The regional education authority is tendering for its schools' drone racing league, and I want us to bid. They need a bare frame for a 7 inch FPV racing quadcopter, 300 mm between diagonal motors, about 2,000 a year. Clubs add their own motors, boards, camera and battery, and the tender won't accept parts tied to one supplier. So it has to take 22xx to 25xx motors (four M3 screws on a 16 to 19 mm circle, bells up to 32 mm, propeller about 25 mm above the seat), 178 mm propellers, and flight boards on 30.5 mm (M3) or 20 mm (M2) squares. It also takes a video transmitter on a 20 mm square and a 500 g battery on a 20 mm strap. The camera is 28 mm wide and 26 high, reaches 8 mm before and 10 behind its M2 side screws, and must tilt from level to 45 degrees up.

Pupils fly these hard, over wet grass. Reckon on 15 N of thrust per motor, 100 N on one motor in a bad landing, and pull-outs at ten times gravity, so 50 N from the battery. Propellers must never touch each other or the body. When one corner breaks, a club should replace just that corner at the field, with one hex key for our screws. The bare frame should weigh no more than 170 g with its hardware. Frames are stored assembled, without propellers, in trays 320 x 260 x 45 mm.

The tender is decided largely on price, so aim for 35 euros a kit in parts and labour. Before we pay for flight stock I want a cheap first set to check the fits on the bench. That set won't be flown.

The designer's answer:

**What the flying asks for**

1. **Load cases.** There are three: 15 N up at every motor, 100 N at one motor, and 50 N from the battery on its deck. The propeller gap matters as much as strength, because play and bending both eat into it.

**Keeping four 178 mm propellers apart**

2. **A wide X, not a square one.** A square X on 300 mm puts each motor 106 mm from the centre line. Its propeller would then reach in to 17 mm, over a body that is 19.25 mm to each side. I set the motors 183 mm apart fore and aft and 237.7 mm across. The discs now start 29.9 mm from the centre line, 10.6 mm outside the body. The price is a fore-and-aft gap of only 5 mm.

3. **Is 5 mm enough?**
   - A small M3 screw (2.87 mm) in a 3.1 mm hole has 0.23 mm of play. Over a 21 mm screw pitch that swings the motor about 1.3 mm, of which 1.0 mm is fore and aft. Two arms lose about 2.0 mm.
   - Two motors shifting in their slots lose about 0.4 mm.
   - Arm bow under thrust loses 0.6 mm: slope 0.02 x 25 mm x cos 54° x 2.
   - About 2.0 mm is left.

**Arms that break one at a time**

4. **Four loose arms in a clamp.** A one-piece frame saves screws, but one broken corner scraps all of it. Folding arms aren't needed, since the fixed frame measures 227 x 282 mm and fits the tray. Each arm root lies between a long bottom plate and a short X-shaped centre plate, held by two M3 screws 21 mm apart. A 100 N knock levers the arm against the outer screw with 100 x 128.6 / 21 = 610 N. At 0.9 N m a screw clamps with about 0.9 / (0.2 x 0.003) = 1,500 N, so the joint stays shut.

5. **One outline for all four.** Two of the arms lie turned over. The roots are cut 0.05 mm apart, less than the screws' play, so they butt and steady each other. An arm laid the wrong way up runs into its neighbour.

6. **Carbon sheet for flight, 4 mm for the arms.** An arm is 15 mm wide.
   - At 55 GPa, 15 N lifts the motor 15 x 107.6³ / (3 x 55,000 x 80) = 1.4 mm.
   - The weakest section is at the outer screw, 11.9 mm net. It sees 51 MPa at full thrust and 340 MPa at 100 N, against 550 MPa.
   - A 3 mm arm would see about 600 MPa in that knock and break.
   - Aluminium arms would add about 49 g (43 cm³ at 2.7 instead of 1.55 g/cm³) and take the frame past 170 g.
   - Moulded filled nylon at about 15 GPa would let the motor rise 5 mm, and needs a mould.

7. **Phenolic laminate for the first set.** The parts list names this sheet for the bench set. It proves cuts and fits cheaply, but it is an eighth as stiff and a fifth as strong. The motors would rise about 11 mm, and the 100 N knock would break an arm. That set must not fly.

8. **Clamp plates of 3 mm.** Bending side by side across the middle of the frame, the two plates see 2 x 15 x 118.9 / 107 mm³ = 33 MPa at full thrust, and about 110 MPa in the knock. The centre plate also has to hold press nuts that reach 2.5 mm deep.

9. **Motor pads.** Four slots at 45 degrees to the arm take screw circles of 16 to 19 mm, round an 8 mm shaft hole. Two lobes reach 22 mm from the motor axis, past a 16 mm bell radius, so in an edge-on fall flat ground meets them before the bell.

**A camera that tilts in a low body**

10. **35 mm posts.** The camera's lower rear corner swings on a 16.4 mm radius and its upper front corner on 15.3 mm, 31.7 mm in all. Posts of 30 mm would carry the battery 5 mm lower, but the corner would then need a pocket 2 mm deep in the floor, with 1 mm of sheet left under it and 0.3 mm of air in all, which the play of pivot and plates (0.1 + 0.3 mm) can use up. Posts of 40 mm make the frame 47.2 mm high, too much for the tray. With 35 mm and the pivot 18 mm above the floor, the camera clears the floor by 1.6 mm and the deck by 1.7 mm. Height over all is 42.2 mm.

11. **Two camera plates, 28.5 mm apart.** They are 2 mm sheet, held by tabs in the floor and the deck. Their shoulders stand 34.7 mm high, so the posts carry the deck and the plates don't.

**Battery, boards and wiring**

12. **A 2.5 mm deck with countersunk screws.** A long battery rests on the middle screws. Button heads would stand 1.65 mm proud, and in a crash a head can dent a cell and start a fire. Countersunk heads are up to 1.9 mm deep, and 2.5 mm of sheet takes them flush where 2 mm would leave next to nothing under them. Taken as a point load midway between the middle posts, 50 N gives 50 x 56 / 4 = 700 N mm. On 25 mm of net width that is 27 MPa. The two long pairs of edge slots take the 20 mm strap.

13. **Board fixings.** The inner clamp screws sit on the 30.5 mm square, and longer ones carry a board stack. The 20 mm square is drilled in the centre plate, with 4.2 mm access holes below for the screw heads. The transmitter has its own 20 mm square at the rear of the floor. Motor wires run along the arms and in through the open sides; battery lead and aerial leave by the tail notches.

**Making 2,000 a year**

- All nine flat pieces are routed from 2, 2.5, 3 and 4 mm sheet, so no mould has to be paid for.
- Window corners have a 0.9 mm radius for a small cutter. Tabs and their slots have relieved corners so they seat square.
- The press nut holes are cut to 4.2 mm and left unchamfered, so that the knurl bites.
- Bought parts: eight 5 x 35 mm aluminium standoffs, eight M3 press nuts, and 24 M3 screws in stainless A2-70: sixteen button heads (eight 10 mm, four 12 mm, four 14 mm) and eight countersunk ones of 10 mm for the deck. One 2 mm hex key fits every screw.

**Assembly and field repair**

1. Press the nuts into the centre plate from above.
2. Lay the arms on the bottom plate with their roots butting, then add the centre plate.
3. Drive the eight clamp screws from below to 0.9 N m. Use low-strength threadlocker on every screw.
4. Screw on the posts from below to only 0.35 N m, because their end faces are narrow.
5. Stand the camera plates in their slots, lower the deck on to their tabs and drive its eight screws to 0.35 N m.

To change an arm, take out its two screws and any board screw whose head sits in its root, slacken the other six and draw it out endwise. The deck stays on.

**Check against the brief** (flight verdicts are for carbon sheet)

- 300 mm between diagonal motors: met, √(183² + 237.7²) = 300 mm.
- Motor, board, transmitter and strap interfaces: met, but a 30.5 mm stack needs longer M3 screws than the kit holds.
- No part tied to one supplier: met, as all bought parts are named by standard or size, none by make.
- Propellers clear: met by calculation at full thrust, about 2.0 mm left between them and 10.6 mm nominal to the body. A 100 N knock tilts one motor further (slope 0.13 x 25 mm x cos 54° = 1.9 mm, against 0.3 mm under thrust) and leaves under 0.5 mm, without the bending of clamp plates and arm roots. That must be worked out before release, and the motors set further apart fore and aft if it closes the gap; to be tested.
- Camera tilt 0 to 45 degrees: met by calculation. The posts leave 35 - 31.7 = 3.3 mm, 1.6 mm of it above the floor and 1.7 mm under the deck. To the middle posts there is 0.5 mm, of which the play of pivot, tabs and posts can use 0.1 + 0.15 + 0.1 = 0.35 mm; to be tested on the first set.
- 15 N thrust: met by calculation, 51 of 550 MPa in the arm.
- 100 N landing: 340 of 550 MPa by calculation in an arm cut along the cloth. The clamp plates' ears bend at 54° to theirs if it runs lengthwise, where it is much weaker, and still need their own sum. If they fail it, the plates' cloth must be turned by 45°, which brings it within 9° of the ears; to be drop tested.
- 50 N battery: 27 of 550 MPa with the pack centred; to be tested.
- 170 g: specified at 152 g, which is the first set in phenolic laminate. In carbon, 84.5 cm³ of sheet x 1.55 g/cm³ plus 34 g of hardware comes to about 165 g: inside the limit by calculation, but 13 g over the specified figure; to be weighed.
- Tray: met, 282 x 227 x 42.2 mm in 320 x 260 x 45 mm.
- One corner, one key: met for our screws. A board stack on either square must also be freed at that corner, and the M2 screws of the 20 mm one take their own key.
- Wet grass: to be tested. The screws are stainless, A2-70, because blackened ones can rust. The press nuts are zinc-plated steel, which corrodes faster against wet carbon; if they rust in the test, they must become stainless. The 0.9 N m has still to be tried on them before release.
- 35 euros: not costed. Quotes for carbon sheet and hardware at 2,000 kits a year, and times for routing and assembly, are needed before we bid. Flat routed parts, one arm outline and one camera plate outline serve it; countersunk deck screws add a second screw head, and their deck a fourth thickness of sheet.

**Weak spots still open:** the countersinks leave only 0.6 mm of rim at the deck's upper face, which can chip; the deck should be widened round its posts. A narrow post can hit a motor between the lobes; a bridge from lobe to lobe would stop it, and its weight has to be worked out.

design.py (build123d, millimetres) builds the pieces and their assembly, and ends with product, the parts list, where each made piece names the folder of its shop programs. Its other words: bodies: what moves as one, the first standing still; joins: how the copies of a body hold; order: each copy with the way it comes from, and how far; carries: the load of its use; yearly: how many are made in a year; spec: the ratings, loads, sizes and flows of such a product.

FILE: design.py
"""7 inch racing quadcopter frame, 300 mm wheelbase, as the bare kit is sold. The nose points to -x."""

import math

from build123d import *


# Layout
WHEELBASE = 300  # between diagonal motors
PROP_D, PROP_GAP = 178, 5  # standard 7 inch propellers; the gap fore and aft takes the arms' swing on their screws and their bow under thrust
STACK = 30.5  # standard flight controller square, M3
MINI_STACK = 20  # standard small board square, M2
END_POST_X, MID_POST_X, POST_Y = 70, 28, STACK / 2
POST_RIM = 4  # plate round each post
CLAMP_PITCH = 21  # between the two screws of an arm
CAMERA_X = -47  # the camera's tilt axis

# Sheet and holes
BOTTOM_T, ARM_T, CENTRE_T, TOP_T, CAMERA_T = 3, 4, 3, 2.5, 2
M3_CLEAR, M2_CLEAR = 3.2, 2.2
CLAMP_HOLE = 3.1  # close on the M3 screws that locate an arm
M2_HEAD_CLEAR = 4.2  # lets the small stack's screws up to the centre plate
SLOT_W = 2  # strap and tie slots
WINDOW_R = 0.9  # corners of the windows
RELIEF_R, RELIEF_INSET = 0.9, 0.6  # corner reliefs of tabs and their slots
CORNER_R, NOTCH_R = 1.5, 2.5
TAB_PLAY = 0.3  # takes up the sheet's thickness and the cut; the camera's screws draw the cheeks inward

# Arm: x runs from the inner screw to the motor
ARM_W = 15
FLARE_START, FLARE_ANGLE, FLARE_R = 17.5, 40, 25  # before the motor axis
SHOULDER_R, WAIST_R, FORK_R = 4, 4, 1.2
LOBE_W, LOBE_REACH, LOBE_R = 14, 22, 4
SHAFT_HOLE = 8
MOTOR_SCREWS = (16, 19)  # standard seat of 22xx to 25xx motors: M3 screws, 16 to 19 apart
ROOT_GAP = 0.05  # between the roots: less than the play on their screws, so that they butt
ROOT_HOLLOW = 16  # between the four roots; an arm that lies the wrong way up runs into its neighbour
HEEL_Y, HEEL_R = 14, 6  # the root's heel, toward the other arm of its side

# Centre plate
SCALLOP_R = 25.5
WELL_D = 20  # the opening in the middle
EAR_SLOT = (10, 2.5)
NUT_HOLE = 4.2  # standard hole of an M3 press nut

# Bottom plate; slots are (from x, to x, y), windows their corners on the +y side
WAIST_SCALLOP_R, EAR_BLEND_R = 17.5, 5.3
NOSE_X, NOSE_SWEEP = -75.2, 1.4
NOSE_NOTCH_X, NOSE_NOTCH_Y, NOSE_NOTCH_R = -73, 5, 1
FLOOR_TAIL_X, FLOOR_NOTCH_X, FLOOR_NOTCH_W = 70.8, 62.5, 6
FLOOR_SLOTS = [(41, 63, POST_Y), (51, 59, 4.6)]
NOSE_SLOT, NOSE_SLOT_W = (-66.5, -57.5, 6.5), 3  # rear end
RADIO_X, RADIO_HOLE = 46.8, 3  # a video transmitter's standard 20 mm square
FLOOR_FAN = (24.6, 31.2, 4.3, 32.1)  # apex x, corner x, corner y, back x
FLOOR_FAN_LEAD = 3  # the front one lies so much further out
FLOOR_TRIANGLE = [(41, 7.4), (48.8, 6.3), (42.2, 2)]

# Top plate
FORK_X, FORK_Y, FORK_BOW = -51.6, 9.1, 1.2  # the camera's opening
HORN_TAPER = 6.5  # degrees
TAIL_NOTCH_X, TAIL_NOTCH_W = 62.2, 6.6
TAIL_DIP, TAIL_DIP_Y, TAIL_DIP_W, TAIL_DIP_R = 0.8, 11.5, 4.2, 3
TIE_SLOT_X, TIE_SLOT_Y, TIE_SLOT = 71.5, 8.2, (3.6, 1.8)
STRAP_SLOTS = [(-15, 15, POST_Y), (36, 62.5, POST_Y), (46.5, 58, 5)]  # the two long pairs take a standard 20 mm battery strap, the short one cable ties
LATTICE_FANS = [(1.9, 9.3, 4.8, 10.1), (18.2, 26.8, 5.7, 28), (36.8, 43.2, 4.3, 44)]  # apex x, corner x, corner y, back x
LATTICE_TRIANGLES = [[(12.7, 8.5), (22.8, 8.4), (14.1, 2.4)], [(30.2, 7.8), (40, 6.1), (31.7, 0.9)]]
LATTICE_MIDDLE = [(-6.8, 8.5), (6.8, 8.5), (0, 3.8)]

# Standoff, press nut and screws
POST_D, POST_L, POST_CHAMFER = 5, 35, 0.2
POST_TEETH, POST_TIP_D, POST_ROOT_D, POST_LAND = 24, 5.1, 4.8, 1  # the post's knurl: crests flat at the post's diameter, a plain land at each end
THREAD_D, THREAD_PITCH, TAP_DRILL = 3, 0.5, 2.5
THREAD_DEPTH, DRILL_DEPTH, DRILL_POINT, MOUTH_D = 10, 12, 118, 3.4
NUT_D, NUT_H, NUT_CHAMFER = 6.3, 2, 0.25
KNURL_D, KNURL_L, KNURL_TEETH = 4.6, 2, 20  # the nut's teeth cut their own grooves, 0.2 deep, and hold about 2 N m
PILOT_D, PILOT_L = 4.1, 0.5
HEAD_D, HEAD_H, HEAD_RIM, HEAD_FLAT, HEAD_R = 5.7, 1.65, 0.25, 2.6, 2.8  # ISO 7380 M3
SINK_D, SINK_RIM_D = 6.72, 5.7  # ISO 10642 M3: the head's 90 degree cone where it would meet the deck's face, and the rim that cuts it short
SOCKET_AF, SOCKET_DEPTH, TIP_CHAMFER = 2, 1.1, 0.35
POST_SCREW_L = 10
DECK_SCREW_L = 10  # over the head, which lies flush under the battery
ARM_SCREW_L, STACK_SCREW_L = 12, 14  # the outer ones end flush, the inner ones 2 proud; a board stack takes longer ones in their place

# Camera plate: x from the tilt axis, y up from the floor; edges are (x, y, corner radius)
CAMERA_H = POST_L - TAB_PLAY  # the posts bear the deck, not the cheeks
PIVOT_H = 18  # standard M2 side screw of a 28 mm camera; 26 high, its body to 8 before and 10 behind the screw, it tilts from 0 to 45 degrees between floor and deck
TOP_TABS, TOP_TAB_W, TOP_TAB_H = (-12.6, 8.4), 6, 1.8
FOOT_TAB, FOOT_TAB_W, FOOT_TAB_H = -4, 10, BOTTOM_T  # off the middle of the top tabs, so that a cheek fits one way round
TAB_LEAD = 0.5
FRONT_EDGE = [(-19, CAMERA_H, TAB_LEAD), (-16, 26.8, 8), (-10, 21, 4), (-9.2, 12, 4), (-12.3, 3, 3), (-12.3, 0, TAB_LEAD)]
REAR_EDGE = [(8, 0, TAB_LEAD), (8, 3.5, 3), (12.6, 14.5, 11), (11.2, 22.5, 12), (9.8, 26.3, 1.5), (14.5, 30.5, 2), (14.5, CAMERA_H, TAB_LEAD)]
SADDLE = [(TOP_TABS[1] - TOP_TAB_W / 2, 31.5, 3), (2, 27, 3), (-2.8, 26.2, 6), (-7, 24.7, 1.2), (TOP_TABS[0] + TOP_TAB_W / 2, 29.5, 6)]
TILT_SLOTS = [(5.7, 200, 72), (8.7, -45, 87)]  # radius, start angle, sweep
FOOT_SLOT_X, FOOT_SLOT_H, FOOT_SLOT_L = -1.8, 3.6, 10

# Worked out
MOTOR_X = (PROP_D + PROP_GAP) / 2
MOTOR_Y = math.sqrt((WHEELBASE / 2) ** 2 - MOTOR_X**2)
QUARTERS = [(1, 1), (-1, 1), (-1, -1), (1, -1)]
BODY_Y = POST_Y + POST_RIM
ARM_ANGLE = math.degrees(math.atan2(MOTOR_Y - STACK / 2, MOTOR_X - STACK / 2))
ARM_L = math.hypot(MOTOR_X - STACK / 2, MOTOR_Y - STACK / 2)
ARM_PLANE = Plane((STACK / 2, STACK / 2, 0)).rotated((0, 0, ARM_ANGLE))
FLOOR_Z = HEAD_H + BOTTOM_T
CENTRE_Z = FLOOR_Z + ARM_T
NUT_Z = CENTRE_Z + CENTRE_T
TOP_Z = FLOOR_Z + POST_L


def on_arm(along, across=0):
    """A point of the rear right arm, in the frame's plan."""
    return tuple(ARM_PLANE.from_local_coords((along, across, 0)))[:2]


def in_arm(x, y):
    """A point of the frame's plan, as the rear right arm has it."""
    return tuple(ARM_PLANE.to_local_coords(Vector(x, y)))[:2]


def edge_at(across, x=None, y=None):
    """Where an edge of the rear right arm has the given x or y."""
    (x0, y0), slope = on_arm(0, across), math.tan(math.radians(ARM_ANGLE))
    return (x, y0 + (x - x0) * slope) if y is None else (x0 + (y - y0) / slope, y)


def polar(x, y, radius, angle):
    return x + radius * math.cos(math.radians(angle)), y + radius * math.sin(math.radians(angle))


def four(x, y):
    return [(sx * x, sy * y) for sx, sy in QUARTERS]


def both_sides(half):
    """Corners of the +y side, and their mirror images on the way back."""
    return half + [(x, -y, *rest) for x, y, *rest in reversed(half) if y]


POSTS = four(END_POST_X, POST_Y) + four(MID_POST_X, POST_Y)
INNER_SCREWS, OUTER_SCREWS = four(*on_arm(0)), four(*on_arm(CLAMP_PITCH))


def outline(corners):
    """A face through corners (x, y) or (x, y, radius); the edge bows through a point that is marked (x, y, "arc")."""
    with BuildSketch() as sketch:
        with BuildLine():
            for before, here, after in zip(corners[-1:] + corners[:-1], corners, corners[1:] + corners[:1]):
                if "arc" in here:
                    ThreePointArc(before[:2], here[:2], after[:2])
                elif "arc" not in after:
                    Line(here[:2], after[:2])
        make_face()
        for x, y, radius in (c for c in corners if len(c) == 3 and "arc" not in c):
            fillet(sketch.vertices().sort_by_distance((x, y, 0))[0], radius)
    face = sketch.face()
    return face if face.normal_at().Z > 0 else -face


def fan(apex, corner_x, corner_y, back, way=1):
    """A window on the centre line: its point toward the middle of the frame, its back bowed."""
    return outline(both_sides([(way * apex, 0, WINDOW_R), (way * corner_x, corner_y, WINDOW_R), (way * back, 0, "arc")]))


def triangle(corners, sx, sy):
    return outline([(sx * x, sy * y, WINDOW_R) for x, y in corners])


def slot_pairs(slots, width):
    with BuildSketch() as sketch:
        for x0, x1, y in slots:
            with Locations(((x0 + x1) / 2, y), ((x0 + x1) / 2, -y)):
                SlotOverall(x1 - x0, width)
    return sketch.sketch


def tab_slots(tabs, width):
    """Slots for the tabs of both camera plates, with dog-bone corners."""
    length, across = width + TAB_PLAY, CAMERA_T + TAB_PLAY
    with BuildSketch() as sketch:
        with Locations(*[(CAMERA_X + x, side * POST_Y) for x in tabs for side in (1, -1)]):
            Rectangle(length, across)
            with GridLocations(length - 2 * RELIEF_INSET, across - 2 * RELIEF_INSET, 2, 2):
                Circle(RELIEF_R)
    return sketch.sketch


def knurl(tip_d, root_d, teeth):
    """The section of a straight knurl."""
    return outline([polar(0, 0, (root_d if k % 2 else tip_d) / 2, 180 * k / teeth) for k in range(2 * teeth)])


def ear(sx):
    """The rounded tongue that lies on an arm's root, from its front edge round to its rear edge."""
    points = [on_arm(CLAMP_PITCH, ARM_W / 2), (*on_arm(CLAMP_PITCH + ARM_W / 2), "arc"), on_arm(CLAMP_PITCH, -ARM_W / 2)]
    return [(sx * x, *rest) for x, *rest in points][::sx]


def make_arm():
    """One outline for all four arms: two of them lie turned over."""
    half, crotch = ARM_W / 2, LOBE_W / math.sqrt(2)
    slope = math.tan(math.radians(FLARE_ANGLE))
    shoulder = (half + FLARE_START * slope - crotch) / (1 + slope)
    spread = math.degrees(math.asin(LOBE_W / 2 / LOBE_REACH))
    pad = both_sides([
        (ARM_L - FLARE_START, half, FLARE_R),
        (ARM_L - shoulder, crotch + shoulder, SHOULDER_R),
        (ARM_L, crotch, WAIST_R),
        (*polar(ARM_L, 0, LOBE_REACH, 45 + spread), LOBE_R),
        (*polar(ARM_L, 0, LOBE_REACH, 45), "arc"),
        (*polar(ARM_L, 0, LOBE_REACH, 45 - spread), LOBE_R),
        (ARM_L + crotch, 0, FORK_R),
    ])
    root = [
        in_arm(*edge_at(-half, y=ROOT_GAP / 2)),
        in_arm(ROOT_GAP / 2, ROOT_GAP / 2),
        in_arm(ROOT_GAP / 2, HEEL_Y),
        (*in_arm(*edge_at(half, y=HEEL_Y)), HEEL_R),
    ]
    with BuildPart() as arm:
        extrude(outline(root + pad), ARM_T)
        with BuildSketch():
            with Locations((0, 0), (CLAMP_PITCH, 0)):
                Circle(CLAMP_HOLE / 2)
            with Locations(in_arm(0, 0)):
                Circle(ROOT_HOLLOW / 2)
            with Locations(in_arm(MINI_STACK / 2, MINI_STACK / 2)):
                Circle(M2_HEAD_CLEAR / 2)
            with Locations((ARM_L, 0)):
                Circle(SHAFT_HOLE / 2)
                with PolarLocations(sum(MOTOR_SCREWS) / 4, 4, start_angle=45):
                    SlotCenterToCenter((MOTOR_SCREWS[1] - MOTOR_SCREWS[0]) / 2, M3_CLEAR)
        extrude(amount=ARM_T, mode=Mode.SUBTRACT)
    return arm.part


def make_centre_plate():
    """The short X that lies on the arm roots and carries the press nuts."""
    end_x, side_y = edge_at(-ARM_W / 2, y=0)[0], edge_at(ARM_W / 2, x=0)[1]
    with BuildPart() as plate:
        extrude(outline(both_sides([(-end_x, 0, SCALLOP_R), *ear(-1), (0, side_y, SCALLOP_R), *ear(1), (end_x, 0, SCALLOP_R)])), CENTRE_T)
        with BuildSketch():
            Circle(WELL_D / 2)
            with Locations(*INNER_SCREWS, *OUTER_SCREWS):
                Circle(NUT_HOLE / 2)
            with GridLocations(MINI_STACK, MINI_STACK, 2, 2):
                Circle(M2_CLEAR / 2)
            for (sx, sy), place in zip(QUARTERS, four(*on_arm(CLAMP_PITCH / 2))):
                with Locations(place):
                    SlotOverall(*EAR_SLOT, rotation=sx * sy * ARM_ANGLE)
        extrude(amount=CENTRE_T, mode=Mode.SUBTRACT)
    return plate.part


def make_bottom_plate():
    """The long floor under the arms: it carries the posts, the camera plates and the radio."""
    blend_x, side_y = edge_at(-ARM_W / 2, y=BODY_Y)[0], edge_at(ARM_W / 2, x=0)[1]
    notch_depth, rim_dx = NOSE_NOTCH_X - NOSE_X, FLOOR_TAIL_X - END_POST_X
    half = [
        (NOSE_NOTCH_X, NOSE_NOTCH_Y - notch_depth / 2, NOSE_NOTCH_R),
        (NOSE_X, NOSE_NOTCH_Y, NOSE_NOTCH_R),
        (NOSE_X + NOSE_SWEEP, BODY_Y, POST_RIM),
        (-blend_x, BODY_Y, EAR_BLEND_R),
        *ear(-1),
        (0, side_y, WAIST_SCALLOP_R),
        *ear(1),
        (blend_x, BODY_Y, EAR_BLEND_R),
        (END_POST_X, BODY_Y),
        (END_POST_X + POST_RIM, POST_Y, "arc"),
        (FLOOR_TAIL_X, POST_Y - math.sqrt(POST_RIM**2 - rim_dx**2), CORNER_R),
        (FLOOR_TAIL_X, FLOOR_NOTCH_W / 2, CORNER_R),
        (FLOOR_NOTCH_X, FLOOR_NOTCH_W / 2, NOTCH_R),
    ]
    apex, corner_x, corner_y, back = FLOOR_FAN
    with BuildPart() as plate:
        extrude(outline(both_sides(half)), BOTTOM_T)
        with BuildSketch():
            with Locations(*POSTS):
                Circle(M3_CLEAR / 2)
            with Locations(*INNER_SCREWS, *OUTER_SCREWS):
                Circle(CLAMP_HOLE / 2)
            with GridLocations(MINI_STACK, MINI_STACK, 2, 2):
                Circle(M2_HEAD_CLEAR / 2)
            with Locations((RADIO_X, 0)), GridLocations(MINI_STACK, MINI_STACK, 2, 2):
                Circle(RADIO_HOLE / 2)
            add(slot_pairs(FLOOR_SLOTS, SLOT_W))
            add(slot_pairs([NOSE_SLOT], NOSE_SLOT_W))
            add(tab_slots([FOOT_TAB], FOOT_TAB_W))
            add(fan(*FLOOR_FAN))
            add(fan(apex + FLOOR_FAN_LEAD, corner_x + FLOOR_FAN_LEAD, corner_y, back + FLOOR_FAN_LEAD, way=-1))
            add([triangle(FLOOR_TRIANGLE, sx, sy) for sx, sy in QUARTERS])
        extrude(amount=BOTTOM_T, mode=Mode.SUBTRACT)
    return plate.part


def make_top_plate():
    """The battery deck: a lattice between strap slots, forked over the camera and notched for the leads."""
    tail = END_POST_X + POST_RIM
    half = [
        (FORK_X + FORK_BOW, 0, "arc"),
        (FORK_X, FORK_Y, NOTCH_R),
        polar(-END_POST_X, POST_Y, POST_RIM, 270 - HORN_TAPER),
        (-tail, POST_Y, "arc"),
        (-END_POST_X, BODY_Y),
        (tail, BODY_Y, POST_RIM),
        (tail, TAIL_DIP_Y + TAIL_DIP_W / 2, TAIL_DIP_R),
        (tail - TAIL_DIP, TAIL_DIP_Y, TAIL_DIP_R),
        (tail, TAIL_DIP_Y - TAIL_DIP_W / 2, TAIL_DIP_R),
        (tail, TAIL_NOTCH_W / 2, NOTCH_R),
        (TAIL_NOTCH_X, TAIL_NOTCH_W / 2, NOTCH_R),
    ]
    with BuildPart() as plate:
        extrude(outline(both_sides(half)), TOP_T)
        with BuildSketch():
            with Locations((TIE_SLOT_X, TIE_SLOT_Y), (TIE_SLOT_X, -TIE_SLOT_Y)):
                SlotOverall(*TIE_SLOT, rotation=90)
            add(slot_pairs(STRAP_SLOTS, SLOT_W))
            add(tab_slots(TOP_TABS, TOP_TAB_W))
            add([fan(*sizes, way) for sizes in LATTICE_FANS for way in (1, -1)])
            add([triangle(corners, sx, sy) for corners in LATTICE_TRIANGLES for sx, sy in QUARTERS])
            add([triangle(LATTICE_MIDDLE, 1, sy) for sy in (1, -1)])
        extrude(amount=TOP_T, mode=Mode.SUBTRACT)
        with Locations(*[(x, y, TOP_T) for x, y in POSTS]):
            CounterSinkHole(M3_CLEAR / 2, SINK_D / 2, counter_sink_angle=90)
    return plate.part


def tab(x, width, root, height):
    """Corners of a tab, anticlockwise, with rounded tips that lead it into its slot."""
    way = math.copysign(width / 2, height)
    return [(x + way, root), (x + way, root + height, TAB_LEAD), (x - way, root + height, TAB_LEAD), (x - way, root)]


def make_camera_plate():
    """A cheek for the camera: a pivot hole, two tilt slots, a tab into the floor and two into the deck."""
    foot = tab(FOOT_TAB, FOOT_TAB_W, 0, -FOOT_TAB_H)
    front_tab, rear_tab = (tab(x, TOP_TAB_W, CAMERA_H, TOP_TAB_H) for x in TOP_TABS)
    roots = [(foot[0], -1), (foot[3], 1), (rear_tab[0], 1), (front_tab[3], -1)]
    with BuildPart() as plate:
        extrude(outline([*foot, *REAR_EDGE, *rear_tab[:3], *SADDLE, *front_tab[1:], *FRONT_EDGE]), CAMERA_T)
        with BuildSketch():
            with Locations((0, PIVOT_H)):
                Circle(M2_CLEAR / 2)
            for radius, start, sweep in TILT_SLOTS:
                with BuildLine(mode=Mode.PRIVATE) as path:
                    CenterArc((0, PIVOT_H), radius, start, sweep)
                SlotArc(path.edge(), M2_CLEAR)
            with Locations((FOOT_SLOT_X, FOOT_SLOT_H)):
                SlotOverall(FOOT_SLOT_L, SLOT_W)
            with Locations(*[(x + way * RELIEF_R, y) for (x, y), way in roots]):
                Circle(RELIEF_R)
        extrude(amount=CAMERA_T, mode=Mode.SUBTRACT)
    return plate.part


def make_standoff():
    """Bought: a finely knurled post, tapped M3 at both ends."""
    point = TAP_DRILL / 2 / math.tan(math.radians(DRILL_POINT / 2))
    end = [
        (0, DRILL_DEPTH + point),
        (TAP_DRILL / 2, DRILL_DEPTH),
        (TAP_DRILL / 2, THREAD_DEPTH),
        (THREAD_D / 2, THREAD_DEPTH),
        (THREAD_D / 2, (MOUTH_D - THREAD_D) / 2),
        (MOUTH_D / 2, 0),
        (POST_D / 2 - POST_CHAMFER, 0),
        (POST_D / 2, POST_CHAMFER),
    ]
    with BuildPart() as post:
        with BuildSketch(Plane.XZ):
            Polygon(*end, *[(r, POST_L - z) for r, z in reversed(end)], align=None)
        revolve(axis=Axis.Z)
        with BuildSketch(Plane.XY.offset(POST_LAND)):
            Circle(POST_D)
            add(knurl(POST_TIP_D, POST_ROOT_D, POST_TEETH), mode=Mode.SUBTRACT)
        extrude(amount=POST_L - 2 * POST_LAND, mode=Mode.SUBTRACT)
    return post.part


def make_press_nut():
    """Bought: the flange stands on z = 0, the knurled ring and its pilot go into the laminate."""
    with BuildPart() as nut:
        Cylinder(NUT_D / 2, NUT_H, align=(Align.CENTER, Align.CENTER, Align.MIN))
        Cylinder(PILOT_D / 2, KNURL_L + PILOT_L, align=(Align.CENTER, Align.CENTER, Align.MAX))
        extrude(knurl(KNURL_D, PILOT_D, KNURL_TEETH), -KNURL_L)
        Hole(THREAD_D / 2)
        chamfer(nut.edges().group_by(Axis.Z)[-1], NUT_CHAMFER)
    return nut.part


def button_screw(length):
    """Bought: ISO 7380 M3."""
    with BuildPart() as screw:
        with BuildSketch(Plane.XZ):
            with BuildLine():
                shank = Polyline((HEAD_FLAT / 2, HEAD_H), (0, HEAD_H), (0, -length), (THREAD_D / 2 - TIP_CHAMFER, -length), (THREAD_D / 2, TIP_CHAMFER - length), (THREAD_D / 2, 0), (HEAD_D / 2, 0), (HEAD_D / 2, HEAD_RIM))
                RadiusArc(shank @ 0, shank @ 1, HEAD_R)
            make_face()
        revolve(axis=Axis.Z)
        with BuildSketch(Plane.XY.offset(HEAD_H)):
            RegularPolygon(SOCKET_AF / 2, 6, major_radius=False)
        extrude(amount=-SOCKET_DEPTH, mode=Mode.SUBTRACT)
    return screw.part


def make_post_screw():
    return button_screw(POST_SCREW_L)


def make_arm_screw():
    return button_screw(ARM_SCREW_L)


def make_stack_screw():
    return button_screw(STACK_SCREW_L)


def make_deck_screw():
    """Bought: ISO 10642 M3, its head's face on z = 0."""
    with BuildPart() as screw:
        with BuildSketch(Plane.XZ):
            Polygon(
                (0, 0),
                (0, -DECK_SCREW_L),
                (THREAD_D / 2 - TIP_CHAMFER, -DECK_SCREW_L),
                (THREAD_D / 2, TIP_CHAMFER - DECK_SCREW_L),
                (THREAD_D / 2, (THREAD_D - SINK_D) / 2),
                (SINK_RIM_D / 2, (SINK_RIM_D - SINK_D) / 2),
                (SINK_RIM_D / 2, 0),
                align=None,
            )
        revolve(axis=Axis.Z)
        with BuildSketch():
            RegularPolygon(SOCKET_AF / 2, 6, major_radius=False)
        extrude(amount=-SOCKET_DEPTH, mode=Mode.SUBTRACT)
    return screw.part


def arm_place(sx, sy):
    """Diagonal arms lie the same way up; the other two are turned over."""
    over = sx != sy
    return Location((sx * STACK / 2, sy * STACK / 2, FLOOR_Z + ARM_T * over), (0, 0, sy * (90 - sx * (90 - ARM_ANGLE)))) * Rot(180 * over, 0, 0)


def copies(name, count):
    return [f"{name}-{n}" for n in range(1, count + 1)]


if __name__ == "__main__":
    arm, cheek, post, nut = make_arm(), make_camera_plate(), make_standoff(), make_press_nut()
    post_screw, arm_screw, stack_screw, deck_screw = make_post_screw(), make_arm_screw(), make_stack_screw(), make_deck_screw()
    assembly = Compound(children=[
        Location((0, 0, HEAD_H)) * make_bottom_plate(),  # Bottom plate-1
        *[arm_place(sx, sy) * arm for sx, sy in QUARTERS],  # Arm
        Location((0, 0, CENTRE_Z)) * make_centre_plate(),  # Centre plate-1
        *[Location((x, y, NUT_Z)) * nut for x, y in INNER_SCREWS + OUTER_SCREWS],  # Press nut
        *[Location((x, y, HEAD_H), (180, 0, 0)) * stack_screw for x, y in INNER_SCREWS],  # Stack screw
        *[Location((x, y, HEAD_H), (180, 0, 0)) * arm_screw for x, y in OUTER_SCREWS],  # Arm screw
        *[Location((x, y, FLOOR_Z)) * post for x, y in POSTS],  # Standoff
        *[Location((x, y, HEAD_H), (180, 0, 0)) * post_screw for x, y in POSTS],  # Post screw
        *[Location((CAMERA_X, side * POST_Y + CAMERA_T / 2, FLOOR_Z), (90, 0, 0)) * cheek for side in (1, -1)],  # Camera plate
        Location((0, 0, TOP_Z)) * make_top_plate(),  # Top plate-1
        *[Location((x, y, TOP_Z + TOP_T)) * deck_screw for x, y in POSTS],  # Deck screw
    ])

# The flat pieces are sized for carbon sheet, which is bought in for production: full thrust lifts a motor 1.4 and closes the propellers' gap by 0.6.
CARBON_SHEET = "carbon fibre and epoxy sheet, 3K twill, 0/90, 55 GPa and 550 MPa at least"
LAMINATE = "phenolic laminate"  # the shop's nearest grade to that sheet, an eighth as stiff and a fifth as strong: it proves the cuts and fits and is not for flight
PLATE = {"material": LAMINATE, "finish": "#55555c plastic"}
UP, DOWN = [0, 0, 1], [0, 0, -1]
THRUST_N = 15
BATTERY_N = 50

# The kit is sold without motors, boards or cables, and nothing in it moves: it has no joints and no drives.
product = {
    "name": "7 inch FPV racing drone frame",
    "yearly": 2000,
    "pieces": {
        "Bottom plate": {"folder": "bottom_plate", **PLATE},
        "Arm": {"folder": "arm", **PLATE},
        "Centre plate": {"folder": "centre_plate", **PLATE},
        "Top plate": {"folder": "top_plate", **PLATE},
        "Camera plate": {"folder": "camera_plate", **PLATE},
        "Standoff": {"bought": f"knurled round standoff M3 x {POST_L}, female-female, outside {POST_D}", "material": "aluminium 6061-T6", "finish": "black anodised", "grams": 1.4, "threads": [
            {"male": False, "d": THREAD_D, "pitch": THREAD_PITCH, "from": [0, 0, z], "to": [0, 0, z + way * THREAD_DEPTH]} for z, way in ((0, 1), (POST_L, -1))]},
        "Press nut": {"bought": f"knurled press nut M3, flange {NUT_D} x {NUT_H}, knurl {KNURL_D} x {KNURL_L}, for a {NUT_HOLE} hole", "material": "free-cutting steel 11SMnPb30", "finish": "zinc steel", "grams": 0.5, "threads": [
            {"male": False, "d": THREAD_D, "pitch": THREAD_PITCH, "from": [0, 0, NUT_H], "to": [0, 0, -KNURL_L - PILOT_L]}]},
        # All screws are A2-70, against wet grass
        "Post screw": {"bought": f"ISO7380 M3x{POST_SCREW_L}", "finish": "stainless steel"},
        "Arm screw": {"bought": f"ISO7380 M3x{ARM_SCREW_L}", "finish": "stainless steel"},
        "Stack screw": {"bought": f"ISO7380 M3x{STACK_SCREW_L}", "finish": "stainless steel"},
        "Deck screw": {"bought": f"ISO10642 M3x{DECK_SCREW_L}", "finish": "stainless steel"},
    },
    "bodies": {"frame": ["Bottom plate-1"]},
    "joins": [[nut, "Centre plate-1", "press"] for nut in copies("Press nut", 8)],
    "order": [  # the clamp's screws take 0.9 N m, the posts' only 0.35 for their narrow end faces; all take low-strength threadlocker, and can be undone again
        {"group": "clamp", "steps": [{"put": ["Centre plate-1"]}, {"put": copies("Press nut", 8), "from": UP, "travel": 10}]},
        {"put": ["Bottom plate-1"]},
        *[{"put": [arm], "from": UP, "travel": 10} for arm in copies("Arm", 4)],
        {"put": ["@clamp"], "from": UP, "travel": 15},
        {"put": copies("Stack screw", 4), "from": DOWN, "travel": 20},
        {"put": copies("Arm screw", 4), "from": DOWN, "travel": 20},
        {"put": copies("Standoff", 8), "from": UP, "travel": 15},
        {"put": copies("Post screw", 8), "from": DOWN, "travel": 15},
        {"put": copies("Camera plate", 2), "from": UP, "travel": 40},
        {"put": ["Top plate-1"], "from": UP, "travel": 10},
        {"put": copies("Deck screw", 8), "from": UP, "travel": 15},
    ],
    "carries": [{"on": ["Top plate-1"], "newtons": BATTERY_N}],
    "spec": {
        "grams": 152,  # in laminate; about 165 in carbon sheet
        "mates": [["Centre plate-1", f"holes {STACK}"], ["Centre plate-1", f"holes {MINI_STACK}"], ["Bottom plate-1", f"holes {MINI_STACK}"]],
        "loads": [{"on": arm, "newtons": THRUST_N, "way": UP, "at": [x, y, CENTRE_Z]} for arm, (x, y) in zip(copies("Arm", 4), four(MOTOR_X, MOTOR_Y))],
    },
}
